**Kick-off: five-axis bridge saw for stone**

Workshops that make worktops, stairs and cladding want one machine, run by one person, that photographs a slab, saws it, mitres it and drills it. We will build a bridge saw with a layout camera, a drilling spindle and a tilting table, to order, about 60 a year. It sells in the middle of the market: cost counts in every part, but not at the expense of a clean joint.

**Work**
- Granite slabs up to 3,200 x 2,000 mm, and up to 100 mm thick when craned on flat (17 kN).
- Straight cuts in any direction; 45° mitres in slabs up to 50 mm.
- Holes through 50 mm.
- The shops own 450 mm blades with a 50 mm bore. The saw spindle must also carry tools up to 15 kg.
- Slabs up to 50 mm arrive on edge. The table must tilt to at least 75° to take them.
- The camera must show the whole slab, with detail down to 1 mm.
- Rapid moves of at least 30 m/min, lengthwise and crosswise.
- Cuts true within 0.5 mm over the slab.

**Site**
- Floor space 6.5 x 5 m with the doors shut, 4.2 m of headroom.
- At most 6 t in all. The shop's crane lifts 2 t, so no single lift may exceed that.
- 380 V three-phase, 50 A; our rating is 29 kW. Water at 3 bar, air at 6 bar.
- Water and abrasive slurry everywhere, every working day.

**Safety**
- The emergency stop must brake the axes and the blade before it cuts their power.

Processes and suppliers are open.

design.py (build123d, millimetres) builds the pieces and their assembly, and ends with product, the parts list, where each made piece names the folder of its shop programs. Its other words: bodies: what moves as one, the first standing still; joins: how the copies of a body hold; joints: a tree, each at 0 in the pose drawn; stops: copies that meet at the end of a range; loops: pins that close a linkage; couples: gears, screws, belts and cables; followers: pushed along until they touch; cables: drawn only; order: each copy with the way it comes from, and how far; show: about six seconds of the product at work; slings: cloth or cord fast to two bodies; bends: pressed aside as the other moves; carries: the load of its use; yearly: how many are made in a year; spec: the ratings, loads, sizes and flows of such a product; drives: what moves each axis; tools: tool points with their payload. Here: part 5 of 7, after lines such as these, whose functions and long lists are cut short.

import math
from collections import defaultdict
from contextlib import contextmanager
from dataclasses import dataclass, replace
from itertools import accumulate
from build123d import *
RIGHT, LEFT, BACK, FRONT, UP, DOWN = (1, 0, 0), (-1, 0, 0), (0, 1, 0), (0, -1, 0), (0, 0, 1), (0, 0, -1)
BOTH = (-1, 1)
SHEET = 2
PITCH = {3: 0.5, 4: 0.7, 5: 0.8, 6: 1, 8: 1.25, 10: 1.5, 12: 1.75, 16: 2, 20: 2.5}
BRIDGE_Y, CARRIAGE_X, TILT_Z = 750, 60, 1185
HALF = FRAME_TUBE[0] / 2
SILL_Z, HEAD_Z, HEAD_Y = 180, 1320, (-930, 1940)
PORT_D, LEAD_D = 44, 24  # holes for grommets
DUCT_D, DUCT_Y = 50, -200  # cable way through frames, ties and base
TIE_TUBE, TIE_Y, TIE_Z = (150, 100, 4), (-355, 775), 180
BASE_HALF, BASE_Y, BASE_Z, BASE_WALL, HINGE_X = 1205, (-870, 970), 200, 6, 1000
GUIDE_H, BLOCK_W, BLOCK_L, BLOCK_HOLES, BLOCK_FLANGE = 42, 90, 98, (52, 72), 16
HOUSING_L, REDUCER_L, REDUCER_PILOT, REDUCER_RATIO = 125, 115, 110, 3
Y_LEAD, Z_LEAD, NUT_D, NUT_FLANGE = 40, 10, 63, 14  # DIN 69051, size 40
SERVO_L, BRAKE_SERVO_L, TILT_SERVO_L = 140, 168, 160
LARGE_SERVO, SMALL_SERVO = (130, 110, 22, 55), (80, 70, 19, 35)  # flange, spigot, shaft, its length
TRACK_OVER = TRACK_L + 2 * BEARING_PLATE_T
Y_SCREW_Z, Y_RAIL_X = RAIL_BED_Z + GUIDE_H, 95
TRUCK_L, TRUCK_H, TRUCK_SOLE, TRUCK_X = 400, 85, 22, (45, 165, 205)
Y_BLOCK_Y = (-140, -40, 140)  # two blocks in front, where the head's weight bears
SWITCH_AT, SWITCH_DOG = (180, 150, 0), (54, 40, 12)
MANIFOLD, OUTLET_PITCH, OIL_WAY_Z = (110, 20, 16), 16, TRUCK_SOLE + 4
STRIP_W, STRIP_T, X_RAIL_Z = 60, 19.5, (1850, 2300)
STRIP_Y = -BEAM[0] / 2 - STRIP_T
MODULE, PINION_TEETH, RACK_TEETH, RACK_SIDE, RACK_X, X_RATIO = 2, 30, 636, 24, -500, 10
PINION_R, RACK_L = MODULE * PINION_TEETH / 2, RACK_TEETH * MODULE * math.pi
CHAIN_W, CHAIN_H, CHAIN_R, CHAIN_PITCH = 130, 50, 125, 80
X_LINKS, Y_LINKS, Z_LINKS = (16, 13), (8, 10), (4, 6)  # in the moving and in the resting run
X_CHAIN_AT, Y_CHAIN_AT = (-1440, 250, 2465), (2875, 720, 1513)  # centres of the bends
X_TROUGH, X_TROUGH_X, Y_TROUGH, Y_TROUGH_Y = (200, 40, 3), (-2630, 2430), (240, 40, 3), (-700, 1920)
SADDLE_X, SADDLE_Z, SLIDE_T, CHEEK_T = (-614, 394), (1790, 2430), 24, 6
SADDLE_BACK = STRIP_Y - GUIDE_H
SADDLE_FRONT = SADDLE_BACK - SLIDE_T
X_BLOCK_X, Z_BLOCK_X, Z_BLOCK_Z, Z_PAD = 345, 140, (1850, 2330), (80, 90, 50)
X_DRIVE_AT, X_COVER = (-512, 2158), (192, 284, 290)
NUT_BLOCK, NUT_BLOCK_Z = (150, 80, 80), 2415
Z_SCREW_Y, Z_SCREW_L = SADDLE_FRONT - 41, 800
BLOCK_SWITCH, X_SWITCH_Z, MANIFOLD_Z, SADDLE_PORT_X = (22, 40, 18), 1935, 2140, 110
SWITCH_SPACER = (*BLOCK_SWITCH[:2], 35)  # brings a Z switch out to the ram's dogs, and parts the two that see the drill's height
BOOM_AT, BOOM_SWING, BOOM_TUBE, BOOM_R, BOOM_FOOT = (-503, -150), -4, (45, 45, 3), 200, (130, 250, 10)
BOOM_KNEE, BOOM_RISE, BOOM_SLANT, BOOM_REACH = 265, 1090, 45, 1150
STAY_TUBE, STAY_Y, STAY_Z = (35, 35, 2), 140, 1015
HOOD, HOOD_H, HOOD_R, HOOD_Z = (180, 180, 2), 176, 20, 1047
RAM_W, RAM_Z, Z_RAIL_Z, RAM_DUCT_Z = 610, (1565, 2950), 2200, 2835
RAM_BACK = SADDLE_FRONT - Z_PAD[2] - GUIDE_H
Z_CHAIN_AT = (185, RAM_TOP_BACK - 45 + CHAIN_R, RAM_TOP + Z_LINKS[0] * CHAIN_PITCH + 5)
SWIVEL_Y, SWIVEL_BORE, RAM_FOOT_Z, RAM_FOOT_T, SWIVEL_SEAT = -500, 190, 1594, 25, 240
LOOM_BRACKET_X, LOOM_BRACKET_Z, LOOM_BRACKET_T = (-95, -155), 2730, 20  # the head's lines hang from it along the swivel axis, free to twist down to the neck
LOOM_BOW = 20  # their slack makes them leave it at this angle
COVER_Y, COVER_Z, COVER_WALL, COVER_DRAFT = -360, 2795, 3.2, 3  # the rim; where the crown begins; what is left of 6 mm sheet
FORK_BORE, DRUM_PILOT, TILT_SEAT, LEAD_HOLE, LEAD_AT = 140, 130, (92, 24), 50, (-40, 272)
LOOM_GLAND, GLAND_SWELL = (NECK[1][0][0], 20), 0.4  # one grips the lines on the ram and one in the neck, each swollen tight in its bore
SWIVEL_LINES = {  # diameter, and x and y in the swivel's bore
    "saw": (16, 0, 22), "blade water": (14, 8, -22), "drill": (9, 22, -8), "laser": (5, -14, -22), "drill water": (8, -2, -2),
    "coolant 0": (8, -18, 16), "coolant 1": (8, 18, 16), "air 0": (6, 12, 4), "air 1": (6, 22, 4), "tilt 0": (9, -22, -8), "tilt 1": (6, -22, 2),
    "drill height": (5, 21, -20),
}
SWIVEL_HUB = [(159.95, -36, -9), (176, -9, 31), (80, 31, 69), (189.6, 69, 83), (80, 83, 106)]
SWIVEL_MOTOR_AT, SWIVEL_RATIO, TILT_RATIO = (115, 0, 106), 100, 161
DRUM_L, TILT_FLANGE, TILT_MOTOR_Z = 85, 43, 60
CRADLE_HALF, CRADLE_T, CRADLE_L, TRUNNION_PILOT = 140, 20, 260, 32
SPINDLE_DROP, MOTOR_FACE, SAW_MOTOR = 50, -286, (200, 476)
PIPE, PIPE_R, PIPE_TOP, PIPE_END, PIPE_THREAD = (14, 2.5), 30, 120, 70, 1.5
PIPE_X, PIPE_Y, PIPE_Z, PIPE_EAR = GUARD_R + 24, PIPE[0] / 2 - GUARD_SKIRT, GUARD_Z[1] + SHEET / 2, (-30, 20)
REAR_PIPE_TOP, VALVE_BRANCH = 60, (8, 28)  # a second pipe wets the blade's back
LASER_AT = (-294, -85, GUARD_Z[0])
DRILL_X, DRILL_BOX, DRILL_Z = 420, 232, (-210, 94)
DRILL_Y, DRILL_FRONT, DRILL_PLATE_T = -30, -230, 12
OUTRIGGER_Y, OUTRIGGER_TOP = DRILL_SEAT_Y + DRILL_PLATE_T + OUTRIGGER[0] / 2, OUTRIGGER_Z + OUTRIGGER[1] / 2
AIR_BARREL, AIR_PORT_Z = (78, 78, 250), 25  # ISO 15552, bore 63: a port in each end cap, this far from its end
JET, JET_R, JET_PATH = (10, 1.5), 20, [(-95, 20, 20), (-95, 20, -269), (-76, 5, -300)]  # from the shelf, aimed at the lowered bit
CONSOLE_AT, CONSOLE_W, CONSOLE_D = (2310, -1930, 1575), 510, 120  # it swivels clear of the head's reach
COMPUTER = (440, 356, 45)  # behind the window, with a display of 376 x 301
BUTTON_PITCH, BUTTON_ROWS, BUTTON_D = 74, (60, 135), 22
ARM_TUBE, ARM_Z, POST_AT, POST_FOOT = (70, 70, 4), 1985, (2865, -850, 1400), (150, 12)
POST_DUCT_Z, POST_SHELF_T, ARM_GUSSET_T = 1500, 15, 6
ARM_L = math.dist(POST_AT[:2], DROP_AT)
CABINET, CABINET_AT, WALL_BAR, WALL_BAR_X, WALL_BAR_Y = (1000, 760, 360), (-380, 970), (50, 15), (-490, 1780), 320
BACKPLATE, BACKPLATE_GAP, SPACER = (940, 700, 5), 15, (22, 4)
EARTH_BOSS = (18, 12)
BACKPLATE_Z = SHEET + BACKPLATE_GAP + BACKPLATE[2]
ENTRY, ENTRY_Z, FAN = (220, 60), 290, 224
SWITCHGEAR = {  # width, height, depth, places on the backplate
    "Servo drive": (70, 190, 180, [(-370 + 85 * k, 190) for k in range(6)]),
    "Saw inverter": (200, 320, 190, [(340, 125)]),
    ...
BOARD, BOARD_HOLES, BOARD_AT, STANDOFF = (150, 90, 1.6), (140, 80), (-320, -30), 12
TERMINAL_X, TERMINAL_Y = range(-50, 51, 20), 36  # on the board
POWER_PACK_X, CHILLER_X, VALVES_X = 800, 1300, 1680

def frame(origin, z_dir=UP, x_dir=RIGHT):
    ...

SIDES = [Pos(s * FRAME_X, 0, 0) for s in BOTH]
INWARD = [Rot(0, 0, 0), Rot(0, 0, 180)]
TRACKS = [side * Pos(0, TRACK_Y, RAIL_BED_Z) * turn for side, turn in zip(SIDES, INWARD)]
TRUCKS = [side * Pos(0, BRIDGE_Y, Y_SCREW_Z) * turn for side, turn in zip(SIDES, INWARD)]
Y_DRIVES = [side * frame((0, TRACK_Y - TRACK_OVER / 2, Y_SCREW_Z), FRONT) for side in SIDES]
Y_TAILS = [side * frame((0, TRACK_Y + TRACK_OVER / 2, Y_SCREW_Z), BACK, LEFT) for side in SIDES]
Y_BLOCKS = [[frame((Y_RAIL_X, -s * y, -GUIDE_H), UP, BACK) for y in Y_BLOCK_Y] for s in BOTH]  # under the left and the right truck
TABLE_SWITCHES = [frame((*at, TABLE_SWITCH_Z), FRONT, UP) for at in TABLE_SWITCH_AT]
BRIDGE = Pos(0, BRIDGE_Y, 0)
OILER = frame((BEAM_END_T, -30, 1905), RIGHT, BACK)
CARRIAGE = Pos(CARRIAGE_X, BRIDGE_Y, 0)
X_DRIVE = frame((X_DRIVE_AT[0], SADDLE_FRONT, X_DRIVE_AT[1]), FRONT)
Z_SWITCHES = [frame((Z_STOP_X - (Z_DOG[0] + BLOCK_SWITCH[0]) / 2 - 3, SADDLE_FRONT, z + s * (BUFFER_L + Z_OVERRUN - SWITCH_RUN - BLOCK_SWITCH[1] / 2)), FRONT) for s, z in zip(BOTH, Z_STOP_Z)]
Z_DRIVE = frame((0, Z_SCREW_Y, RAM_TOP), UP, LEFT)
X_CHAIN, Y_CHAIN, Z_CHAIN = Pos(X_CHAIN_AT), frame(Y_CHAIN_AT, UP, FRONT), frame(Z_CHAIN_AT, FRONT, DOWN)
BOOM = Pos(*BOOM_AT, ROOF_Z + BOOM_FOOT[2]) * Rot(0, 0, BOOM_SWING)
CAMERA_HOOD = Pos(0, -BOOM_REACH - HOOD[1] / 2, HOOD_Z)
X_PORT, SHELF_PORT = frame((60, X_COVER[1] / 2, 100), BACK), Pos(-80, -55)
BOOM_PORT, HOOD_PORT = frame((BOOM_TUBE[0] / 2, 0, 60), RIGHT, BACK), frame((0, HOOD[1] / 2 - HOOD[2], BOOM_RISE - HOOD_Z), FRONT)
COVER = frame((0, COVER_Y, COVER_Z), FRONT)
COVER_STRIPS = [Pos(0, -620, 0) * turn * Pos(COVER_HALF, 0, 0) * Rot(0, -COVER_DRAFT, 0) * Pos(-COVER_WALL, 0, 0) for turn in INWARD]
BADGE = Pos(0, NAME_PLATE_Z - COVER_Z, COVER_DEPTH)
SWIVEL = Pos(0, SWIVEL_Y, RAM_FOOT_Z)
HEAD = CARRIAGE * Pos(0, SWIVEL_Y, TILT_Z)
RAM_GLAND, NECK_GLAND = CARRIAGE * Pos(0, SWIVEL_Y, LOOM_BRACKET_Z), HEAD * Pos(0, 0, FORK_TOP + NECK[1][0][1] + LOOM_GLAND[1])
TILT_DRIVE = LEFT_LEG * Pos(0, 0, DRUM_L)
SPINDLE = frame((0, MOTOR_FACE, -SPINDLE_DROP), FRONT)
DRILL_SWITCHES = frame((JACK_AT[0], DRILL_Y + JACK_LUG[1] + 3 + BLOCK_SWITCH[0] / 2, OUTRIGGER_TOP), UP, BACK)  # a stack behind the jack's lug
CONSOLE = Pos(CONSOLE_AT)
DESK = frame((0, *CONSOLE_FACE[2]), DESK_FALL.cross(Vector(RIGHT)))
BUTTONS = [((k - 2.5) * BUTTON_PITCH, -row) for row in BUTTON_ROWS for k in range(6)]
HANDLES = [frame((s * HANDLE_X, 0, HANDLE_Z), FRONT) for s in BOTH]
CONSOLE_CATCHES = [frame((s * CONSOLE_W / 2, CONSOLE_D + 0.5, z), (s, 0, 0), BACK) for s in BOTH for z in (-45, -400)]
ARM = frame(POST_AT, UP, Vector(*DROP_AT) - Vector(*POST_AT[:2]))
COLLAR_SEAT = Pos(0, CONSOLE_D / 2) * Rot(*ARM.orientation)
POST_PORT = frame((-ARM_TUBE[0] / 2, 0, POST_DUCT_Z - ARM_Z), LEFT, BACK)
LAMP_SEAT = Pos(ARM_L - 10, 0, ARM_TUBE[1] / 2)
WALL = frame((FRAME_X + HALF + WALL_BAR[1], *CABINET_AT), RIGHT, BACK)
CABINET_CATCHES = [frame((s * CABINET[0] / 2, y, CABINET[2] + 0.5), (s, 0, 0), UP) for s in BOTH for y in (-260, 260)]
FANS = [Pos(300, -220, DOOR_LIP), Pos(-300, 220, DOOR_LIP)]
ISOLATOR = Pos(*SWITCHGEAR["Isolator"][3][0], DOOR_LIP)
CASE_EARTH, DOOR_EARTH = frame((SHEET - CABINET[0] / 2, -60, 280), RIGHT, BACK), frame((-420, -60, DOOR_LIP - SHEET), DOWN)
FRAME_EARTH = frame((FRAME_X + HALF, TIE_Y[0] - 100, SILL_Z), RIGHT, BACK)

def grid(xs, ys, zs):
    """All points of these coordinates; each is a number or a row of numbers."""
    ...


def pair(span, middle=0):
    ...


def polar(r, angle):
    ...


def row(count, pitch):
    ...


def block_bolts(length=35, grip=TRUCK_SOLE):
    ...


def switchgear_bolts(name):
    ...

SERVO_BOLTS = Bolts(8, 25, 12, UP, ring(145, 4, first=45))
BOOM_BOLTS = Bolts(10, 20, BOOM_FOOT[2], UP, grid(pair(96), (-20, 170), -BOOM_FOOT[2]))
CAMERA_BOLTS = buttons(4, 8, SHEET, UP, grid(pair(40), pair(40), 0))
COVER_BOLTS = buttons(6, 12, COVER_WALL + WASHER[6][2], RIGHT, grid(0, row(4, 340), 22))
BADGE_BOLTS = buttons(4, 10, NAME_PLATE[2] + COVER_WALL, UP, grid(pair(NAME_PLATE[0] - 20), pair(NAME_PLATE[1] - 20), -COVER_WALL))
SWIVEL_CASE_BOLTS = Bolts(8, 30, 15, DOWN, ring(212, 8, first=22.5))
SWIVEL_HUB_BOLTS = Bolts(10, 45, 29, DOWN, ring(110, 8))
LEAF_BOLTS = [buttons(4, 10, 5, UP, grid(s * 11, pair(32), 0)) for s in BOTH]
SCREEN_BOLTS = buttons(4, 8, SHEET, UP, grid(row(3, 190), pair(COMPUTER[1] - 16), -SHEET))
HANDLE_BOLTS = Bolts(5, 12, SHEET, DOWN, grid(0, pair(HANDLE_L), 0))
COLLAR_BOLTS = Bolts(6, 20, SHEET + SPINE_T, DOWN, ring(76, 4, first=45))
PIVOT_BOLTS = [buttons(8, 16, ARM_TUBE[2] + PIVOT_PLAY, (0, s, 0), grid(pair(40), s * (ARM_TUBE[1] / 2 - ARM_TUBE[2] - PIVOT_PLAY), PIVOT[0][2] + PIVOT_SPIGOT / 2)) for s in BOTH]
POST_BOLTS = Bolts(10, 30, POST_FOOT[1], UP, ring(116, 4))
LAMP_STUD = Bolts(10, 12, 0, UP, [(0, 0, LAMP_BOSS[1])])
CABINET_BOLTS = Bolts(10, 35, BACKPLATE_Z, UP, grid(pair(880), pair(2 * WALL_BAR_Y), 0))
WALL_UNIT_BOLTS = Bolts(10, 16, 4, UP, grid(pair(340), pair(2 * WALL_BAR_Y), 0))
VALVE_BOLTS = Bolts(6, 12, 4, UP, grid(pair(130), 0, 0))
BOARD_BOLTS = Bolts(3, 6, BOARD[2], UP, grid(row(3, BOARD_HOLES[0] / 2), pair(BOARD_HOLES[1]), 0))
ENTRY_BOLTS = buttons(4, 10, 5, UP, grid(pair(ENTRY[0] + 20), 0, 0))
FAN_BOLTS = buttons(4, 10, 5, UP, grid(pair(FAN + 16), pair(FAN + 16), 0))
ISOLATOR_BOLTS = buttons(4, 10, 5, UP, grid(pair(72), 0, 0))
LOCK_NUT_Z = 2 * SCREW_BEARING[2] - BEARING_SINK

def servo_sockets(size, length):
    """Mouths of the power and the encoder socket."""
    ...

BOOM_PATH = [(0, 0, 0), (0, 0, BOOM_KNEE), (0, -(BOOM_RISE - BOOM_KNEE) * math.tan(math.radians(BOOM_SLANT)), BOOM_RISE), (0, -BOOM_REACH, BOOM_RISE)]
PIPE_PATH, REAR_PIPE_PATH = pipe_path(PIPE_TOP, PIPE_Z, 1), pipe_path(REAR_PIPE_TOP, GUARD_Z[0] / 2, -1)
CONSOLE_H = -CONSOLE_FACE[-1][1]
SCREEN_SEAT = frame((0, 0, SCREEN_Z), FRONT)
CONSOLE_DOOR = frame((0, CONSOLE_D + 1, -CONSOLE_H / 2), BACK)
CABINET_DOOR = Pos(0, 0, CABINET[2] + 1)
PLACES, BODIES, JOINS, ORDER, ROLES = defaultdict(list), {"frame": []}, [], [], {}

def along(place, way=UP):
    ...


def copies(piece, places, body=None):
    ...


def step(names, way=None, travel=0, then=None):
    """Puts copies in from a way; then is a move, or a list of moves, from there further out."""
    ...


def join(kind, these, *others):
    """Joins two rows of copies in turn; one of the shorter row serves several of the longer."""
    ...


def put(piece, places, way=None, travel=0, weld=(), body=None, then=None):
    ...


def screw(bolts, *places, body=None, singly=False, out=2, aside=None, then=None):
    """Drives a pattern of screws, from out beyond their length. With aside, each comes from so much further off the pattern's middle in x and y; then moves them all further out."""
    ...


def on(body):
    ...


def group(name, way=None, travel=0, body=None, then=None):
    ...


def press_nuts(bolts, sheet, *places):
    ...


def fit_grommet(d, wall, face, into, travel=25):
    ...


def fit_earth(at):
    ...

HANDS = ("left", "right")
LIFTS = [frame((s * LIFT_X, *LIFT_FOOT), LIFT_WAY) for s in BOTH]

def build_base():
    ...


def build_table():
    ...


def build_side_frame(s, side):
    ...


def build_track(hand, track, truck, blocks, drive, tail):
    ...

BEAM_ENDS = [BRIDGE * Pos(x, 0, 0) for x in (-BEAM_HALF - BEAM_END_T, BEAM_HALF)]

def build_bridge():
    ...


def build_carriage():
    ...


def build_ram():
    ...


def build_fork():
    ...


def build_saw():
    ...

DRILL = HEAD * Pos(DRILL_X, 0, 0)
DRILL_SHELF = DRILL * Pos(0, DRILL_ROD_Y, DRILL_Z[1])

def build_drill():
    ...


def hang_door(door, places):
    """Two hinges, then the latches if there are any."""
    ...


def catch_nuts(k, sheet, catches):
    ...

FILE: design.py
def build_covers():
    at = CARRIAGE * COVER
    with group("ram cover with plate", FRONT, 400, "ram"):
        put("Ram cover", at)
        put("Name plate", at * BADGE, FRONT, 50)
        screw(BADGE_BOLTS, at * BADGE)
        put("Nut M4", [seat * Rot(180, 0, 0) for seat in BADGE_BOLTS.at(at * BADGE).seats()], BACK, 400)
    for place in COVER_STRIPS:
        put("Washer M6", COVER_BOLTS.at(at * place).seats(COVER_WALL), along(at * place, RIGHT), 14, body="ram")
        screw(COVER_BOLTS, at * place, body="ram")
    at = CARRIAGE * BOOM
    lid = at * CAMERA_HOOD * Pos(0, 0, HOOD_H)
    with group("camera boom", UP, 1100, "carriage"):
        foot = put("Boom foot", at)
        boom = put("Boom", at, UP, 50, [foot])
        post = put("Stay post", at * Pos(0, STAY_Y, 0), BACK, 100, [foot])
        put("Stay tie", at * Pos(0, STAY_Y, STAY_Z), UP, 150, [post, boom])
        hood = put("Camera hood", at * CAMERA_HOOD, FRONT, 50, [boom])
        put("Hood lid", lid, UP, 50, [hood])
        put("Hood floor", at * CAMERA_HOOD, FRONT, 250, [hood])
        fit_grommet(LEAD_D, BOOM_TUBE[2], at * BOOM_PORT, boom)
        fit_grommet(LEAD_D, HOOD[2], at * CAMERA_HOOD * HOOD_PORT, hood, 80)
        put("Camera", lid, DOWN, 250)
        screw(CAMERA_BOLTS, lid)
    screw(BOOM_BOLTS, at, body="carriage")


PLATE = WALL * Pos(0, 0, BACKPLATE_Z)
ENTRIES = [WALL * frame((0, s * CABINET[1] / 2, ENTRY_Z), (0, s, 0), (-s, 0, 0)) for s in BOTH]


def build_cabinet():
    door, catches = WALL * CABINET_DOOR, [WALL * at for at in CABINET_CATCHES]
    with group("cabinet body", RIGHT, 500):
        wrap = put("Cabinet wrap", WALL)
        put("Earth boss", WALL * CASE_EARTH, RIGHT, 150, [wrap])
        ends = [put("Cabinet end", at, along(at), 50, [wrap]) for at in ENTRIES]
        put("Cabinet rim", door, RIGHT, 50, [wrap, *ends])
        catch_nuts(0, wrap, catches)
        for at, end in zip(ENTRIES, ends):
            press_nuts(ENTRY_BOLTS, end, at)
            put("Cable entry", at, along(at), 50)
            screw(ENTRY_BOLTS, at)
    put("Backplate spacer", CABINET_BOLTS.at(WALL).seats(SHEET), RIGHT, 450)
    with group("wired backplate", RIGHT, 450):
        plate = put("Backplate", PLATE)
        board = PLATE * Pos(*BOARD_AT, STANDOFF - BACKPLATE[2])
        join("press", put("Standoff", BOARD_BOLTS.at(board).seats(-STANDOFF), LEFT, 30), plate)
        put("Interface board", board, RIGHT, 50)
        screw(BOARD_BOLTS, board)
        for name, (*_, places) in SWITCHGEAR.items():
            put(name, [PLATE * Pos(*q) for q in places], RIGHT, 250)
            screw(switchgear_bolts(name), *[PLATE * Pos(*q) for q in places])
    screw(CABINET_BOLTS, WALL)
    fit_earth(WALL * CASE_EARTH)
    fit_earth(FRAME_EARTH)
    with group("cabinet door with fans", RIGHT, 100, "cabinet door"):
        sheet = put("Cabinet door", door)
        put("Earth boss", door * DOOR_EARTH, LEFT, 50, [sheet])
        catch_nuts(1, sheet, catches)
        for piece, bolts, places in (("Filter fan", FAN_BOLTS, FANS), ("Isolator handle", ISOLATOR_BOLTS, [ISOLATOR])):
            press_nuts(bolts.at(*places), sheet, door)
            put(piece, [door * at for at in places], RIGHT, 100)
            screw(bolts.at(*places), door)
        fit_earth(door * DOOR_EARTH)
        join("glue", put("Cabinet seal", door, LEFT, 100), sheet)
    hang_door("cabinet door", catches)
    for piece, x in (("Power pack", POWER_PACK_X), ("Chiller", CHILLER_X)):
        put(piece, WALL * Pos(x, 0), RIGHT, 500)
        screw(WALL_UNIT_BOLTS, WALL * Pos(x, 0))
    for piece, y in zip(("Water valve", "Air valve"), pair(2 * WALL_BAR_Y)):
        put(piece, WALL * Pos(VALVES_X, y), RIGHT, 500)
        screw(VALVE_BOLTS, WALL * Pos(VALVES_X, y))


CONTROLS = ["Blue button", "Green button", "Red button", "White button", "Selector", "Stop button", "Blue button", "Joystick", "Selector", "Selector", "Joystick", "Selector"]


def build_console_arm():
    corner, collar = ARM * Pos(0, 0, ARM_Z - POST_AT[2]), CONSOLE * COLLAR_SEAT
    with group("console arm", UP, 100):
        foot = put("Post foot", ARM)
        post = put("Arm post", corner, UP, 50, [foot])
        beam = put("Arm beam", corner, UP, 100, [post])
        put("Lamp boss", corner * LAMP_SEAT, UP, 50, [beam])
        put("Arm gusset", corner * Pos(ARM_TUBE[0] / 2, 0, -ARM_TUBE[1] / 2), along(ARM, BACK), 100, [post, beam])
        put("Arm drop", corner * Pos(ARM_L, 0, 0) * INWARD[1], along(ARM, RIGHT), 100, [beam])
    screw(POST_BOLTS, ARM, singly=True)
    fit_grommet(LEAD_D, ARM_TUBE[2], corner * POST_PORT, post)
    put("Tower lamp", LAMP_STUD.at(corner * LAMP_SEAT).seats(), UP, 50)
    ROLES["console"] = step(copies("Console pivot", collar) + copies("Console collar", collar, "console"), DOWN, 100)
    for bolts in PIVOT_BOLTS:
        screw(bolts, collar)


def build_console():
    collar = CONSOLE * COLLAR_SEAT
    tray_top, door, catches = CONSOLE * Pos(0, 0, -CONSOLE_H), CONSOLE * CONSOLE_DOOR, [CONSOLE * at for at in CONSOLE_CATCHES]
    with group("console body", DOWN, 50):
        shell = put("Console shell", CONSOLE)
        sides = [put("Console side", CONSOLE * Pos(x, 0, 0), (s, 0, 0), 50, [shell])[0] for s, x in zip(BOTH, (-CONSOLE_W / 2, CONSOLE_W / 2 - SHEET))]
        tray = put("Keyboard tray", tray_top, DOWN, 50, [shell, sides])
        put("Console spine", Pos(collar.position), BACK, 150, [shell, sides])
        put("Console rim", door, BACK, 50, [shell, sides])
        for side, places in zip(sides, (catches[:2], catches[2:])):
            press_nuts(LEAF_BOLTS[0], [side], *places)
        put("Handle", [CONSOLE * at for at in HANDLES], FRONT, 300)
        screw(HANDLE_BOLTS.at(*HANDLES), CONSOLE)
        step([copies(piece, CONSOLE * DESK * Pos(*q))[0] for piece, q in zip(CONTROLS, BUTTONS)], along(DESK), 300)
        put("Ring nut", [CONSOLE * DESK * frame((*q, -SHEET), DOWN) for q in BUTTONS], along(DESK, DOWN), 50)
    screw(COLLAR_BOLTS, collar, out=40, then=(0, 300, 0))  # through the open back
    put("Panel computer", CONSOLE * SCREEN_SEAT, BACK, 200)
    screw(SCREEN_BOLTS, CONSOLE * SCREEN_SEAT)
    with group("console door with seal", BACK, 100, "console door"):
        sheet = put("Console door", door)
        catch_nuts(1, sheet, catches)
        join("glue", put("Console seal", door, FRONT, 100), sheet)
    hang_door("console door", catches)
    join("rests", put("Keyboard", tray_top * Pos(-90, -149), FRONT, 200), tray)
    join("rests", put("Mouse", tray_top * Pos(140, -150), FRONT, 200), tray)


build_base()
build_table()
for sign, side_at in zip(BOTH, SIDES):
    build_side_frame(sign, side_at)
for track_at in zip(HANDS, TRACKS, TRUCKS, Y_BLOCKS, Y_DRIVES, Y_TAILS):
    build_track(*track_at)
for link, build in (("bridge", build_bridge), ("carriage", build_carriage), ("ram", build_ram), ("fork", build_fork), ("cradle", build_saw), ("drill unit", build_drill)):
    with on(link):
        build()
build_covers()
build_cabinet()
build_console_arm()
with on("console"):
    build_console()


# ---------------------------------------------------------------- cables and hoses
def spot(body, place, *point):
    return body, (place * Pos(*point)).position


def spots(body, place, *points):
    return [spot(body, place, *point) for point in points]


def cable(d, corners, finish="black rubber"):
    """A cable through (body, point) corners, each rounded by four diameters or by a radius of its own."""
    points = [c[1] for c in corners]
    ways = [(b - a).normalized() for a, b in zip(points, points[1:])]
    backs = [0, *[(c[2] if len(c) > 2 else 4 * d) * math.tan(math.radians(a.get_angle(b)) / 2) for c, a, b in zip(corners[1:], ways, ways[1:])], 0]
    room = [min(1, ((b - a).length - 1) / max(m + n, 1)) for a, b, m, n in zip(points, points[1:], backs, backs[1:])]
    through = [(corners[0][0], points[0], ways[0])]
    for k in range(1, len(points) - 1):
        back = backs[k] * min(room[k - 1 : k + 1])
        if back > 0.5:
            through += [(corners[k][0], points[k] - ways[k - 1] * back, ways[k - 1]), (corners[k][0], points[k] + ways[k] * back, ways[k])]
    through.append((corners[-1][0], points[-1], ways[-1]))
    return {"d": d, "finish": finish, "through": [[body, [round(v, 1) for v in point], [round(v, 3) for v in way]] for body, point, way in through]}


def chain_bend(body, place):
    return [(*spot(body, place, -CHAIN_R, 0, s * CHAIN_R), CHAIN_R) for s in BOTH]


WORLD = Pos()
Y_LOW, Y_HIGH = pair(2 * CHAIN_R, Y_CHAIN_AT[2])
X_LOW, X_HIGH = pair(2 * CHAIN_R, X_CHAIN_AT[2])
Z_FRONT, Z_REAR = pair(2 * CHAIN_R, Z_CHAIN_AT[1])
# The loom from the cabinet through the three chains into the ram cover: body, corner, radius
LOOM = [
    (*spot("frame", ENTRIES[1], 0, 0, -20), 0),
    (*spot("frame", ENTRIES[1], 0, 0, 120), 60),
    (*spot("frame", WORLD, Y_CHAIN_AT[0], CABINET_AT[0], CABINET_AT[1] + CABINET[1] / 2 + 120), 98),
    (*spot("frame", WORLD, Y_CHAIN_AT[0], -150, CABINET_AT[1] + CABINET[1] / 2 + 120), 150),
    (*spot("frame", WORLD, Y_CHAIN_AT[0], 80, Y_LOW), 150),
    *chain_bend("bridge", BRIDGE * Y_CHAIN),
    (*spot("bridge", BRIDGE, Y_CHAIN_AT[0], -50, Y_HIGH), 75),
    (*spot("bridge", BRIDGE, Y_CHAIN_AT[0], -50, 1800), 75),
    (*spot("bridge", BRIDGE, Y_CHAIN_AT[0], X_CHAIN_AT[1], 1800), 110),
    (*spot("bridge", BRIDGE, X_TROUGH_X[1] + 120, X_CHAIN_AT[1], 1800), 100),
    (*spot("bridge", BRIDGE, X_TROUGH_X[1] + 120, X_CHAIN_AT[1], X_LOW), 100),
    *chain_bend("carriage", CARRIAGE * X_CHAIN),
    (*spot("carriage", CARRIAGE, Z_CHAIN_AT[0], X_CHAIN_AT[1], X_HIGH), 120),
    (*spot("carriage", CARRIAGE, Z_CHAIN_AT[0], Z_REAR, X_HIGH), 90),
    *chain_bend("ram", CARRIAGE * Z_CHAIN),
    (*spot("ram", CARRIAGE, Z_CHAIN_AT[0], Z_FRONT, RAM_DUCT_Z), 75),
    (*spot("ram", CARRIAGE, Z_CHAIN_AT[0], SWIVEL_Y, RAM_DUCT_Z), 90),
    (*spot("ram", CARRIAGE, 60, SWIVEL_Y, 2300), 0),
]
IN_TROUGH, PAST_Y, PAST_X, PAST_Z = 4, 7, 14, 18  # corners at which lines join and leave


def lane(across, layer):
    """The corners of one line of the loom, which lies in two layers."""
    offset, corners = Vector(layer * 9, across, 0), []
    for k, (body, point, r) in enumerate(LOOM):
        if not r:
            corners.append((body, point + offset))
            continue
        before, after = (point - LOOM[k - 1][1]).normalized(), (LOOM[k + 1][1] - point).normalized()
        inward = (after - before * after.dot(before)).normalized()
        turn = before.get_angle(after)
        corners.append((body, point + offset - before * (offset.dot(inward) * math.tan(math.radians(turn) / 2)), r - offset.dot(inward)))
        offset = offset.rotate(Axis((0, 0, 0), before.cross(after)), turn)
    return corners


def terminal(name, k=0, ledge=1, x=0, out=230):
    """From a terminal on the upper or the lower ledge of a unit in the cabinet, out to the wiring plane."""
    _, h, depth, places = SWITCHGEAR[name]
    return spots("frame", PLATE * Pos(*places[k]), *grid(x, ledge * (h / 2 - 9), (depth - 20, out)))


def board_terminal(k, edge=1, out=230):
    return spots("frame", PLATE * Pos(*BOARD_AT), *grid(TERMINAL_X[k], edge * TERMINAL_Y, (STANDOFF - BACKPLATE[2] + BOARD[2], out)))


def plug(body, at, size, length, k, lead):
    """The last two corners into a servo's power (0) or encoder (1) socket."""
    x, y, z = servo_sockets(size, length)[k]
    return spots(body, at, (x, y - lead, z), (x, y, z))


def through_swivel(name, loom, z, onward):
    """A line from the loom into the ram's gland, in a slack bow from there to the neck's, and on from the height z in the fork."""
    d, x, y = SWIVEL_LINES[name]
    *chain, (_, corner, _), _ = loom
    over, under = RAM_DUCT_Z - LOOM_BRACKET_Z - x, -LOOM_GLAND[1] - 15
    down, aside = polar(15, LOOM_BOW)
    upper = cable(d, chain + spots("ram", RAM_GLAND, *grid((corner.X - CARRIAGE_X, x), y, over), (x, y, under), (x - aside, y, under - down)))
    lower = cable(d, [spot("fork", NECK_GLAND, x, y, 0), spot("fork", HEAD, x, y, z), *onward])
    return {**upper, "through": upper["through"][:-1] + lower["through"]}  # nothing holds it between the glands


def out_of_fork(name, loom, s, dy, dz, onward):
    z = LEAD_AT[1] + dz
    return through_swivel(name, loom, z, [spot("fork", HEAD, s * 120, LEAD_AT[0] + dy, z), *onward])


def from_wall(x, y, z, out):
    """A hose from a unit on the frame's outer face, forward beside the trough and round into it."""
    top = CABINET[1] / 2 + 130
    return spots("frame", WALL, (x, y, z), (x, y, out), (x, top, out), (270, top, out), (270, top, 130))


def under_cabinet(x, y, z):
    """Out of the cabinet's floor and into the sill tube."""
    return spots("frame", ENTRIES[0], (x, 0, -30), (x, 0, 80)) + [spot("frame", WORLD, ENTRIES[0].position.X, y, z)]


EXIT_Z = ENTRY_Z - BACKPLATE_Z
SERVO_LEADS = list(enumerate((9, 6)))  # 4 x 1.5 mm2 with brake pair; encoder bus


def head_lines():
    saw, can, shelf = HEAD * SPINDLE, HEAD * TILT_DRIVE, DRILL_SHELF
    side, length = SAW_MOTOR
    yield through_swivel("saw", terminal("Saw inverter", out=EXIT_Z) + lane(-46, 1), 250, spots("cradle", saw, (0, 250, 25 - length), (0, side / 2 + 45, 25 - length)))
    yield out_of_fork("blade water", from_wall(VALVES_X, -WALL_BAR_Y, 50, 360) + lane(-28, 1)[IN_TROUGH:], 1, -10, 0,
                      spots("fork", HEAD, (266, LEAD_AT[0] - 10, LEAD_AT[1]), (266, -100, -70))  # the hose hangs in a loop, which the tilt draws out
                      + spots("cradle", saw, (266, -20, -45), (PIPE_X, PIPE_TOP + 140, -45), (PIPE_X, PIPE_TOP + 140, PIPE_Z), (PIPE_X, PIPE_TOP + 56, PIPE_Z)))
    yield cable(14, spots("cradle", saw, *grid(PIPE_X, PIPE_TOP + VALVE_BRANCH[0], (PIPE_Z - VALVE_BRANCH[1], REAR_PIPE_PATH[0][2])), REAR_PIPE_PATH[0]))
    yield out_of_fork("drill", terminal("Drill inverter", out=EXIT_Z) + lane(5, 1), 1, 6, -10,
                      [spot("fork", HEAD, 250, LEAD_AT[0] + 6, LEAD_AT[1] - 10)] + spots("drill unit", shelf, (-80, -55, 70), (-80, -55, -60)) + [spot("drill slide", shelf, -40, -55, -60)])
    yield through_swivel("laser", terminal("Terminal strip", x=-70, out=EXIT_Z) + lane(46, 1), 230,
                         spots("cradle", HEAD, *grid(-side / 2 - 8, CRADLE_L / 2 + 20, (110, -90)), (-side / 2 - 8, MOTOR_FACE + 30, -90))
                         + spots("cradle", saw * Pos(LASER_AT), (0, 100, -34), (0, 100, 40), (0, 22, 40)))
    yield out_of_fork("drill water", from_wall(VALVES_X - 42, 14 - WALL_BAR_Y, 50, 375) + lane(28, -1)[IN_TROUGH:], 1, 15, -1,
                      [spot("fork", HEAD, 262, LEAD_AT[0] + 15, LEAD_AT[1] - 1)] + spots("drill unit", shelf * Pos(JET_PATH[0]), (0, 0, 50), (0, 0, 0)))
    stack, end, low, high = DRILL * DRILL_SWITCHES, BLOCK_SWITCH[1] / 2, 6, BLOCK_SWITCH[2] + SWITCH_SPACER[2] + 6
    yield out_of_fork("drill height", terminal("Input module", x=0, out=EXIT_Z) + lane(-53, -1), 1, 8, 18,
                      [spot("fork", HEAD, 250, LEAD_AT[0] + 8, LEAD_AT[1] + 18)] + spots("fork", stack, *grid(0, (end + 50, end), high)))
    yield cable(5, spots("fork", stack, *grid(0, (-end, -end - 25), high), *grid(0, (-end - 25, -end), low)))
    face, top, run, behind = AIR_BARREL[0] / 2, AIR_BARREL[2] - AIR_PORT_Z, OUTRIGGER_TOP + 5 - DRILL_Z[1], AIR_BARREL[0] + DRILL_PLATE_T
    raising = spots("drill unit", shelf, *grid((-85, -face), -12, AIR_PORT_Z))
    lowering = [spot("fork", shelf, -125, behind, run)] + spots("drill unit", shelf, (-25, behind, run), *grid(0, (behind, face), top))  # in a loop to the upper cap, whose port is turned to the back
    for k, (s, port) in enumerate(zip(BOTH, (raising, lowering))):
        yield through_swivel(f"coolant {k}", from_wall(CHILLER_X + 40 * s, 230, 300, 340) + lane(-14 + 9 * k, 1)[IN_TROUGH:], 260,
                             spots("cradle", saw, (60 * s, 180, -length - 55), (60 * s, 60, -length - 55), (60 * s, 60, -length - 18)))
        yield out_of_fork(f"air {k}", from_wall(VALVES_X, WALL_BAR_Y + 12 * s, 50, 310 + 5 * s) + lane(14 + 7 * k, 1)[IN_TROUGH:], 1, 4 + 8 * k, 10,
                          [spot("fork", HEAD, 300, LEAD_AT[0] + 4 + 8 * k, LEAD_AT[1] + 10)] + port)
    for k, _ in SERVO_LEADS:
        x = -servo_sockets(SMALL_SERVO, TILT_SERVO_L)[k][0]
        yield out_of_fork(f"tilt {k}", terminal("Servo drive", 5, x=20 * k - 10, out=EXIT_Z) + lane(30 + 9 * k, 1), -1, 10 * k, 10 - 16 * k,
                          [spot("fork", HEAD, -232 + 14 * k, LEAD_AT[0] + 10 * k, LEAD_AT[1] + 10 - 16 * k)] + spots("fork", can, (x, 150, -30 - 10 * k), (x, 130, 25))
                          + plug("fork", can * Pos(0, 0, TILT_MOTOR_Z) * INWARD[1], SMALL_SERVO, TILT_SERVO_L, k, 85))


def axis_lines():
    stack = Pos(0, 0, HOUSING_L + REDUCER_L)
    for k, d in SERVO_LEADS:
        x, s = 20 * k - 10, BOTH[k]
        yield cable(d, terminal("Servo drive", 4, x=x, out=EXIT_Z) + lane(45 - 9 * k, -1) + plug("ram", CARRIAGE * SWIVEL * Pos(SWIVEL_MOTOR_AT) * INWARD[1], LARGE_SERVO, SERVO_L, k, 50))
        line = lane(-45 + 9 * k, -1)[: PAST_Z + 1]
        yield cable(d, terminal("Servo drive", 3, x=x, out=EXIT_Z) + line[:-1] + [line[-1][:2], spot("ram", CARRIAGE, -16 * s, Z_SCREW_Y + 130, RAM_DUCT_Z)]
                    + plug("ram", CARRIAGE * Z_DRIVE * stack, LARGE_SERVO, BRAKE_SERVO_L, k, 60))
        line = lane(-20 + 9 * k, -1)[:PAST_X]
        turn = line[-1][1] + Vector(CHAIN_R + X_LINKS[0] * CHAIN_PITCH + 60 + 12 * k, 0, 0)
        yield cable(d, terminal("Servo drive", 2, x=x, out=EXIT_Z) + line + [("carriage", turn), spot("carriage", CARRIAGE, -100 + 12 * k, -100, 2470)]
                    + spots("carriage", CARRIAGE * X_DRIVE, (68, 312, -60), *grid(68, (312, 120), X_PORT.position.Z + 6 * s))
                    + plug("carriage", CARRIAGE * X_DRIVE * Pos(0, 0, REDUCER_L) * INWARD[1], LARGE_SERVO, SERVO_L, k, 50))
        for n, (side, drive) in enumerate(zip(SIDES, Y_DRIVES)):
            y, z = TIE_Y[0] + 5 * s, TIE_Z + 3 + 9 * n
            yield cable(d, terminal("Servo drive", n, -1, x + 12, EXIT_Z) + under_cabinet(30 * n + x / 2, y, z)
                        + spots("frame", side, (6 * s, y, z), (6 * s, DUCT_Y, z), (6 * s, DUCT_Y, HEAD_Z), (6 * s, -1080, HEAD_Z)) + plug("frame", drive * stack, LARGE_SERVO, SERVO_L, k, 160))


def sensor_lines():
    line = lane(0, -1)[:PAST_X]
    turn = line[-1][1] + Vector(CHAIN_R + X_LINKS[0] * CHAIN_PITCH + 45, 0, 0)
    boom = CARRIAGE * BOOM
    yield cable(6, terminal("Terminal strip", x=-50, out=EXIT_Z) + line + [("carriage", turn)] + spots("carriage", boom, (360, 0, 60), (0, 0, 60))
                + [(*spot("carriage", boom, *q), BOOM_R) for q in BOOM_PATH[1:3]] + spots("carriage", boom * CAMERA_HOOD, (0, 62, BOOM_RISE - HOOD_Z), (0, 62, HOOD_H - 30), (0, 30, HOOD_H - 30)))
    line = lane(12, -1)[: PAST_Y + 1]
    yield cable(5, terminal("Terminal strip", x=-30, out=EXIT_Z) + line[:-1] + [line[-1][:2]] + spots("bridge", BEAM_ENDS[1] * OILER, (80, 0, 170), (80, 0, 80)))
    for s, switch in zip((1, -1), TABLE_SWITCHES):
        x, y, z = HINGE_X - HALF - 50, TIE_Y[0] + 14 * s, TIE_Z + 4
        yield cable(5, terminal("Input module", ledge=-1, x=24 + 4 * s, out=EXIT_Z) + under_cabinet(52 + 4 * s, y, z) + spots("frame", WORLD, *grid(x, y, (z, 340)))
                    + spots("frame", switch, (0, switch.position.X - x, -60), (0, 20 * s, -60)))
    line = lane(53, -1)[:PAST_X]
    turn = line[-1][1] + Vector(CHAIN_R + X_LINKS[0] * CHAIN_PITCH + 120, 0, 0)
    (x, y, low), (_, _, high) = ((seat * Pos(0, 0, SWITCH_SPACER[2] + 6)).position for seat in Z_SWITCHES)
    reach = BLOCK_SWITCH[1] / 2
    yield cable(5, terminal("Input module", x=-20, out=EXIT_Z) + line + [("carriage", turn)]
                + spots("carriage", CARRIAGE, (20, -120, 2460), (x, -120, 2460), (x, y, 2460), (x, y, high + reach)))
    yield cable(5, spots("carriage", CARRIAGE, *grid(x, y, (high - reach, low + reach))))
    yield cable(4, spots("carriage", CARRIAGE, *grid(x, y, (low - reach, MANIFOLD_Z - 30)), (x, SADDLE_FRONT - 8, MANIFOLD_Z - 30), *grid(SADDLE_PORT_X, (SADDLE_FRONT - 8, SADDLE_BACK + 8), MANIFOLD_Z - 6),
                         *grid(180, SADDLE_BACK + 4, (MANIFOLD_Z - 20, X_SWITCH_Z)), (BLOCK_SWITCH[0] / 2, SADDLE_BACK + 4, X_SWITCH_Z)))
    switch = TRUCKS[0] * Pos(SWITCH_AT)
    yield cable(5, terminal("Input module", x=-10, out=EXIT_Z) + lane(20, -1)[: PAST_Y + 3] + spots("bridge", switch, (10, 100, 1800 - Y_SCREW_Z), (10, 100, -30), (10, 20, -30)))


def console_lines():
    rise, duct, drop = ARM_Z - POST_AT[2], POST_DUCT_Z - POST_AT[2], CONSOLE_AT[2] - POST_AT[2] - 25
    screen, desk = CONSOLE * SCREEN_SEAT * Pos(0, 0, -SHEET - COMPUTER[2]), CONSOLE * DESK
    ends = [spots("console", screen, (0, 80, -50), (0, 80, 0)), spots("console", screen, (0, 120, -28)) + spots("console", desk, *grid(*BUTTONS[5], (-90, -45)))]
    for s, start, end in zip(BOTH, (terminal("Terminal strip", x=10, out=EXIT_Z), terminal("Safety relay", out=EXIT_Z)), ends):
        yield cable(7, start + spots("frame", ENTRIES[1], (85 + 5 * s, 0, -20), (85 + 5 * s, 0, 150))
                    + spots("frame", ARM, (-120, 4 * s, duct), (0, 4 * s, duct), (0, 4 * s, rise), (ARM_L, 4 * s, rise)) + [spot("console", ARM, ARM_L, 4 * s, drop)] + end)
    yield cable(4, [spot("frame", ARM, ARM_L - 10, 0, rise + 33), spot("console", ARM, ARM_L - 10, 0, drop)] + spots("console", screen, (-40, 120, -40), (-40, 120, 0)))
    yield cable(3, spots("console", desk, *grid(*BUTTONS[0], (-45, -85)), *grid(BUTTONS[5][0] - 7, BUTTONS[5][1], (-85, -45))))  # reset, by the stop button's cable
    for x, y in BUTTONS[1:5] + BUTTONS[6:]:
        yield cable(3, spots("console", desk, (x, y, -45), (x, y, -75)) + spots("console", screen, *grid(x * 0.8, -160 - y / 2, (-50, 0))))


def cabinet_lines():
    def jumper(d, start, end):
        return cable(d, start + end[::-1])

    def over_hinge(y):
        """A loop along the door's hinge, which twists as it opens."""
        return [spot("frame", WALL, -450, y + 200, 300), spot("cabinet door", WALL, -450, y + 40, 320)]

    door, lug = WALL * CABINET_DOOR, grid(0, 0, (EARTH_BOSS[1] + 7, 65))
    floor = ENTRIES[0].position.Z - 12
    yield jumper(18, spots("frame", ENTRIES[0], (900, 0, floor), (80, 0, floor), (80, 0, -60)), terminal("Isolator", ledge=-1))  # mains, 5 x 10 mm2
    yield jumper(14, terminal("Isolator", x=20), terminal("Circuit breaker"))
    yield jumper(14, terminal("Circuit breaker", ledge=-1), terminal("Contactor", 1, -1))
    yield jumper(14, terminal("Contactor", 1), terminal("Contactor", 0))
    yield jumper(14, terminal("Contactor", 0, -1), terminal("Branch breakers"))
    yield jumper(14, terminal("Branch breakers", ledge=-1, x=34), terminal("Saw inverter", ledge=-1))
    yield jumper(8, terminal("Branch breakers", ledge=-1, x=18), terminal("Drill inverter", ledge=-1))
    yield jumper(12, terminal("Branch breakers", ledge=-1, x=-34), terminal("Terminal strip", ledge=-1, x=75))
    yield jumper(8, terminal("Circuit breaker", ledge=-1, x=-22), terminal("Control fuses"))
    yield jumper(8, terminal("Control fuses", ledge=-1), terminal("Power supply", ledge=-1))
    earths = [
        terminal("Isolator", x=-25),  # the mains' earth core ends on this one's earth terminal
        spots("frame", WALL * CASE_EARTH, *lug),
        spots("cabinet door", door * DOOR_EARTH, *lug) + over_hinge(-60)[::-1],
        (under_cabinet(-100, FRAME_EARTH.position.Y, SILL_Z) + spots("frame", FRAME_EARTH, *lug[::-1]))[::-1],
    ]
    for k, end in enumerate(earths):
        yield cable(6, terminal("Terminal strip", ledge=-1, x=32 + 9 * k, out=EXIT_Z) + end[::-1], "#7fb62c plastic")
    drives = [*[("Servo drive", k) for k in range(6)], ("Saw inverter", 0), ("Drill inverter", 0)]
    bus, stop = [("Input module", 0), ("Terminal strip", 0), *drives], [("Safety relay", 0), *drives]
    for one, other in zip(stop, stop[1:]):
        yield jumper(5, terminal(*one, x=18, out=245), terminal(*other, x=0, out=245))
    for one, other in zip(bus, bus[1:]):
        yield jumper(5, terminal(*one, x=-22), terminal(*other, x=-30))
    yield jumper(5, terminal("Power supply", x=20), terminal("Safety relay", x=-12))
    yield jumper(6, terminal("Power supply"), terminal("Terminal strip", ledge=-1, x=-80))
    yield jumper(6, terminal("Safety relay", ledge=-1, x=-14), board_terminal(0, -1))
    yield jumper(7, terminal("Terminal strip", ledge=-1, x=-70), board_terminal(4, -1))
    for k in range(2):
        yield jumper(4, terminal("Safety relay", ledge=-1, x=12 * k), terminal("Contactor", k, -1, -25))
        yield jumper(5, board_terminal(k), terminal("Servo drive", 3 + 2 * k, x=26))
        yield jumper(4, terminal("Terminal strip", x=30 + 10 * k), spots("cabinet door", door * FANS[k], (100, 100, -45), (100, 100, -70)) + over_hinge(20 * k - 40)[::-1])
    for k in range(6):
        yield jumper(8, terminal("Terminal strip", ledge=-1, x=15 * k - 55), terminal("Servo drive", k, -1, -22))
    for k, (d, start, (x, y, z)) in enumerate([
        (5, board_terminal(2, out=EXIT_Z), (VALVES_X + 25, -WALL_BAR_Y, 95)),
        (5, board_terminal(3, out=EXIT_Z), (VALVES_X - 25, WALL_BAR_Y, 95)),
        (5, board_terminal(4, out=EXIT_Z), (POWER_PACK_X + 80, 90, 190)),
        (5, board_terminal(5, out=EXIT_Z), (POWER_PACK_X + 120, 90, 190)),
        (9, terminal("Branch breakers", 0, -1, 0, EXIT_Z), (POWER_PACK_X - 70, 120, 215)),
        (9, terminal("Branch breakers", 0, -1, -16, EXIT_Z), (CHILLER_X, -230, 300)),
        (5, terminal("Input module", 0, -1, 8, EXIT_Z), (VALVES_X - 25, -WALL_BAR_Y, 95)),
        (5, terminal("Input module", 0, -1, -4, EXIT_Z), (CHILLER_X + 60, -230, 300)),
        (5, terminal("Input module", 0, -1, -16, EXIT_Z), (POWER_PACK_X - 70, 60, 215)),
    ]):
        low = -CABINET[1] / 2 - 45 - 9 * k
        yield cable(d, start + spots("frame", WALL, (-16 - 9 * k, 30 - CABINET[1] / 2, ENTRY_Z), (-16 - 9 * k, low, ENTRY_Z), (x, low, 345), (x, y, 345), (x, y, z)))

def supply_lines():
    """Water and air from the shop's mains to their valves."""
    floor = 10 - CABINET_AT[1]
    for d, y, out in ((16, -WALL_BAR_Y, 240), (10, WALL_BAR_Y, 270)):
        yield cable(d, spots("frame", WALL * Pos(VALVES_X, 0), (450, floor, out), (130, floor, out), (130, y, out), (130, y, 30), (50, y, 30)))


def lube_lines():
    """From the oiler by four manifolds to every block of X, Y and Z, the three ball nuts and the pinion. The drill's block is greased by hand."""
    oiler, (length, width, height) = BEAM_ENDS[1] * OILER, MANIFOLD
    for k, (s, truck) in enumerate(zip(BOTH, TRUCKS)):
        x, y, z, top = TRUCK_X[2] + 25, TRUCK_L / 2 + 15, 1780 + 6 * k, TRUCK_SOLE + height
        yield cable(4, spots("bridge", oiler, (110, 0, 20 + 20 * k), (y + 30, 0, 20 + 20 * k)) + [spot("bridge", BEAM_ENDS[1], 30 + 20 * k, y, z)]
                    + spots("bridge", truck, *grid(x, -s * y, (z - Y_SCREW_Z, OIL_WAY_Z)), *grid((x, Y_RAIL_X + width / 2), 0, OIL_WAY_Z)))
        ports = [y - math.copysign(BLOCK_L / 2 - 7, y) for y in Y_BLOCK_Y]
        branches = [[(36, y, top + 20), (36, y, -12), (Y_RAIL_X - 29, y, -12)] for y in ports] + [grid(0, TRUCK_L / 2 - 30, (top + 28, NUT_D / 2))]
        for outlet, branch in zip(row(4, OUTLET_PITCH), branches):
            yield cable(4, [spot("bridge", truck, x, -s * y, z) for x, y, z in grid(Y_RAIL_X, outlet, (top, branch[0][2])) + branch])

    def tube(*points):
        return cable(4, spots("carriage", CARRIAGE, *points))

    line = lane(-28, -1)[PAST_Y + 2 : PAST_X]
    turn = line[-1][1] + Vector(CHAIN_R + X_LINKS[0] * CHAIN_PITCH + 90, 0, 0)
    back, face, above, aside = SADDLE_BACK + 5, SADDLE_FRONT - 5, SADDLE_Z[1] + 30, NUT_BLOCK[0] / 2 + 10
    yield cable(4, spots("bridge", oiler, (110, 0, 60), (200, 0, 60)) + line + [("carriage", turn)]
                + spots("carriage", CARRIAGE, (aside, -120, above), *grid(aside, face - 7, (above, MANIFOLD_Z - 4)), (length / 2, face - 7, MANIFOLD_Z - 4)))
    yield tube(*grid((length / 2, SADDLE_PORT_X), face, MANIFOLD_Z + 4), *grid((SADDLE_PORT_X, length / 2), back, MANIFOLD_Z + 4))
    yield tube(*grid((-length / 2, -aside), face - 7, MANIFOLD_Z), *grid((-aside, -10), face - 7, above), (-10, face - 7, NUT_BLOCK_Z + NUT_FLANGE))
    yield tube(*grid((-length / 2, -400), back, MANIFOLD_Z), (X_DRIVE_AT[0] + PINION_R + 2, STRIP_Y - RACK_SIDE / 2, X_DRIVE_AT[1]))
    for s in BOTH:
        for t, rail_z, block_z in zip(BOTH, X_RAIL_Z, Z_BLOCK_Z):
            outlet, run = MANIFOLD_Z + t * width / 2, MANIFOLD_Z + t * 35
            yield tube(*grid(s * OUTLET_PITCH, back, (outlet, run)), *grid(s * 200, back, (run, rail_z)), (s * (X_BLOCK_X - BLOCK_L / 2), back, rail_z))
            yield tube(*grid(s * OUTLET_PITCH, face, (outlet, run)), (s * Z_BLOCK_X, face, run), *grid(s * Z_BLOCK_X, RAM_BACK + GUIDE_H - 7, (run + t * 40, block_z - t * BLOCK_L / 2)))


def oil_lines():
    for s in BOTH:
        y, z, port = TIE_Y[0] + 6.5 * s, TIE_Z - 10, 155 + 25 * s
        yield cable(12, spots("frame", WALL, *grid(POWER_PACK_X + 100 + 25 * s, 20, (190, 310))) + spots("frame", WORLD, (3055, 520 + 25 * s, z), (3055, y, z), (HINGE_X - HALF - 30, y, z))
                    + spots("right lift barrel", LIFTS[1], (67 + 12 * s, 0, 260), (67 + 12 * s, 0, 200)))
        yield cable(12, spots("right lift barrel", LIFTS[1], (67, -30, port), (67, -95, port)) + spots("left lift barrel", LIFTS[0], (67, -95, port), (67, -30, port)))


# ---------------------------------------------------------------- list of pieces
STEEL, THIN_STEEL, STAINLESS, ALUMINIUM, C45 = "mild steel S235", "steel DC01", "stainless steel 304", "aluminium 6061-T6", "steel C45"
GREY, YELLOW, OCHRE, RED = "#47484a paint", "#e3e23a paint", "#e6bf22 paint", "#c41e2c paint"
PALE, SILVER, BLUE_GREY, BLACK = "#c9cdd3 paint", "#b9b6b4 paint", "#7f8b98 paint", "#1c1c1e paint"


def made(material, finish, *names):
    return {name: {"folder": name.lower().replace(" ", "_"), "material": material, "finish": finish} for name in names}


def thread(d, pitch, start, end, male=False):
    return {"male": male, "d": d, "pitch": pitch, "from": list(start), "to": list(end)}


def tapped(*patterns, depth=None):
    return [thread(b.d, PITCH[b.d], p, Vector(p) - Vector(b.way) * (depth or b.length - b.grip + 2 * PITCH[b.d])) for b in patterns for p in b.points]


def stud(d, z0, z1, pitch=None):
    return [thread(d, pitch or PITCH[d], (0, 0, z0), (0, 0, z1), True)]


def bought(what, material, finish, grams, threads=()):
    """A bought unit; grams gives each of its parts by name, and the threads belong to the first."""
    return {name: {"bought": what, "material": material, "finish": finish, "grams": g, **({"threads": list(threads)} if threads and not k else {})} for k, (name, g) in enumerate(grams.items())}


REDUCER_THREADS = tapped(SERVO_BOLTS.at(Pos(0, 0, REDUCER_L)))
LOCK_THREAD_Z = (LOCK_NUT_Z - 3, LOCK_NUT_Z + 16)
SCREW_THREAD, TAIL_THREAD = (stud(30, *zs, 1.5) for zs in (LOCK_THREAD_Z, [-TRACK_OVER - z for z in LOCK_THREAD_Z]))
BUTTON_THREAD = stud(BUTTON_D, 0, -14, 1)
STANDARDS = {"Screw": "ISO4762", "Button screw": "ISO7380", "Bolt": "ISO4017", "Nut": "ISO10511", "Plain nut": "ISO4032", "Clinch nut": "CLINCH", "Washer": "ISO7089", "Dowel": "ISO2338"}
PIECES = {
    **made(STEEL, GREY, "Column", "Sill tube", "Head tube", "Stile", "Wall panel", "Brace", "Flare", "Lifting lug", "Foot plate", "Tube end", "Tube cap", "Capping plate"),
    **made(STEEL, GREY, "Tie pad", "Wall bar", "Post shelf", "Y trough", "Base beam", "Base runner", "Base cap", "Base leg", "Base foot", "Tie", "Tie flange", "Rest post"),
    **made(STEEL, GREY, "Clevis ear", "Hinge lug", "Hinge pad", "Table rim", "Table side", "Rim cap", "Joist", "Batten", "Middle batten", "Thrust tube", "Stop socket"),
    **made(STEEL, GREY, "Clevis pad", "Switch stand", "Slab stop", "Stop head", "Stop face", "Stop lug", "Rest pad", "Lug pad", "Earth boss", "Inner skirt", "Outer skirt", "Diaphragm"),
    **made(STEEL, GREY, "Track flange", "Track tube", "Track end", "Rail bed", "Switch dog", "Nut plate", "Beam", "Beam pad", "Rail strip", "Rack strip", "Stop plate", "X trough", "Y chain arm", "Neck"),
    **made(STEEL, YELLOW, "Bearing plate", "Y cover", "Motor box", "Z motor cover", "Z cover lid", "Cover tab", "Post foot", "Arm post", "Arm beam", "Arm drop", "Arm gusset", "Lamp boss"),
    **made(STEEL, OCHRE, "Hinge ear", "Saddle", "Saddle roof", "Roof flange", "Saddle cheek", "X chain arm", "Chain mast", "X cover wrap", "X cover side", "Balance bracket", "Ram lug", "Lug cap"),
    **made(STEEL, OCHRE, "Boom foot", "Boom", "Stay post", "Stay tie", "Camera hood", "Hood lid", "Hood floor"),
    **made(THIN_STEEL, OCHRE, "Short knuckle cover", "Long knuckle cover"),
    **made(STEEL, SILVER, "Truck", "Beam end", "Bellows tray", "Ram plate", "Ram foot", "Ram gusset", "Ram face", "Cover strip", "Ram top", "Z chain tab", "Cradle cheek", "Motor plate"),
    **made(STEEL, BLUE_GREY, "Outrigger flange", "Outrigger", "Drill plate", "Drill shelf"),
    **made(STEEL, PALE, "Console shell", "Console side", "Keyboard tray", "Console door", "Cabinet wrap", "Cabinet end", "Cabinet door", "Cabinet rim", "Console rim", "Console spine"),
    **made(STEEL, "zinc steel", "Pin washer", "Pin keeper", "Bumper plate", "Striker", "Stop block", "Ram dog", "Block pad", "Nut block", "Backplate", "Backplate spacer"),
    **made(C45, "chrome", "Hinge pin"),
    **made(C45, "zinc steel", "Clevis pin", "Drive trunnion", "Idle trunnion"),
    **made(ALUMINIUM, "aluminium", "Screw housing", "Bearing cap", "Trunnion cap", "Drill slide", "Can ring", "Switch spacer", "Name plate"),
    **made(STAINLESS, "stainless steel", "Inner flange", "Outer flange", "Guard back", "Guard band", "Guard post", "Guard cover", "Flap strip", "Water pipe", "Rear water pipe", "Drill hood", "Drill hood side", "Drill door", "Drill jet", "Hinge shim"),
    **made("cast iron", RED, "Fork"),
    **made(STEEL, RED, "Nose cover"),
    **made(ALUMINIUM, RED, "Tilt drum"),
    **made("aluminium 3003-H14", RED, "Tilt can"),
    **made("brass C360", "brass", "Arbor nut"),
    **made("phosphor bronze", "bronze", "Hinge bush"),
    **made("ABS", "#e3e23a plastic", "Ram cover"),
    **made("rubber EPDM", "#cfcac4 rubber", "Splash flap"),
    **made("pine", "pine", "Slat"),
    **made("FR4", "green plastic", "Interface board"),
    **made(STEEL, BLUE_GREY, "Drill seat", "Jack lug"),
    **made(STEEL, SILVER, "Loom bracket"),
    **bought("profile rail HGR30 x 2640", "steel", "steel", {"Y rail": 11800}),
    **bought("profile rail HGR30 x 4800", "steel", "steel", {"X rail": 21500}),
    **bought("profile rail HGR30 x 1200", "steel", "steel", {"Z rail": 5400}),
    **bought("profile rail HGR30 x 280", "steel", "steel", {"Drill rail": 1250}),
    **bought("linear ball guide block HGW30, preloaded and sealed", "steel", "steel", {"Guide block": 1090}, tapped(block_bolts(), depth=BLOCK_FLANGE)),
    **bought("ball screw 40 x 40 with flanged nut, DIN 69051", "steel", "steel", {"Y ball screw": 24900, "Y ball nut": 1600}, SCREW_THREAD + TAIL_THREAD),
    **bought("ball screw 40 x 10 with flanged nut, DIN 69051", "steel", "steel", {"Z ball screw": 7400, "Z ball nut": 1600}, SCREW_THREAD),
    **bought("rack and pinion set, module 2, 30 teeth, clamp hub", "steel", "blackened steel", {"Rack": 16400, "Pinion": 780}),
    **bought("angular contact ball bearing 7206 2RS", "steel", "steel", {"Thrust outer ring": 100, "Thrust inner ring": 100}),
    **bought("angular contact ball bearing 7206 2RS, for pairing", "steel", "steel", {"Tail outer ring": 100, "Tail inner ring": 100}),
    **bought("shim rings DIN 988 30 x 42, pack of 3 mm", "steel", "steel", {"Tail shim": 16}),
    **bought("ball bearing 6013 2RS", "steel", "steel", {"Tilt outer ring": 220, "Tilt inner ring": 220}),
    **bought("radial shaft seal DIN 3760 AS 105 x 130 x 12, NBR", "rubber", "black rubber", {"Tilt seal": 90}),
    **bought("precision lock nut M30 x 1.5", "steel", "blackened steel", {"Lock nut": 85}, [thread(30, 1.5, (0, 0, 0), (0, 0, 14))]),
    **bought("clamp coupling 55 x 56, bores 25, 60 N m", "aluminium", "aluminium", {"Coupling": 280}),
    **bought("planetary reducer size 120, 3:1, clamp hub", "steel", "aluminium", {"Reducer case": 4300, "Reducer output": 1700, "Reducer input": 500}, REDUCER_THREADS),
    **bought("planetary reducer size 120, 10:1, clamp hub", "steel", "aluminium", {"X reducer case": 4300, "X reducer output": 1700, "X reducer input": 500}, REDUCER_THREADS),
    **bought("AC servo motor 380 V 1.5 kW, 7.2 N m, absolute encoder", "steel", BLACK, {"Servo": 4800, "Servo rotor": 2300}),
    **bought("AC servo motor 380 V 1.5 kW, 7.2 N m, absolute encoder, brake", "steel", BLACK, {"Brake servo": 5900, "Brake servo rotor": 2800}),
    **bought("AC servo motor 380 V 750 W, 2.4 N m, absolute encoder, brake", "steel", BLACK, {"Tilt servo": 2300, "Tilt servo rotor": 1200}),
    **bought("hollow cycloidal reducer size 50, 100:1, clamp hub", "steel", "steel", {"Swivel case": 12500, "Swivel input": 350}, tapped(SWIVEL_CASE_BOLTS, depth=20) + tapped(SERVO_BOLTS.at(Pos(SWIVEL_MOTOR_AT)))),
    **bought("hollow cycloidal reducer size 50, 100:1, clamp hub", "steel", "steel", {"Swivel output": 9500}, tapped(SWIVEL_HUB_BOLTS.at(Pos(0, 0, SWIVEL_HUB[0][1])))),
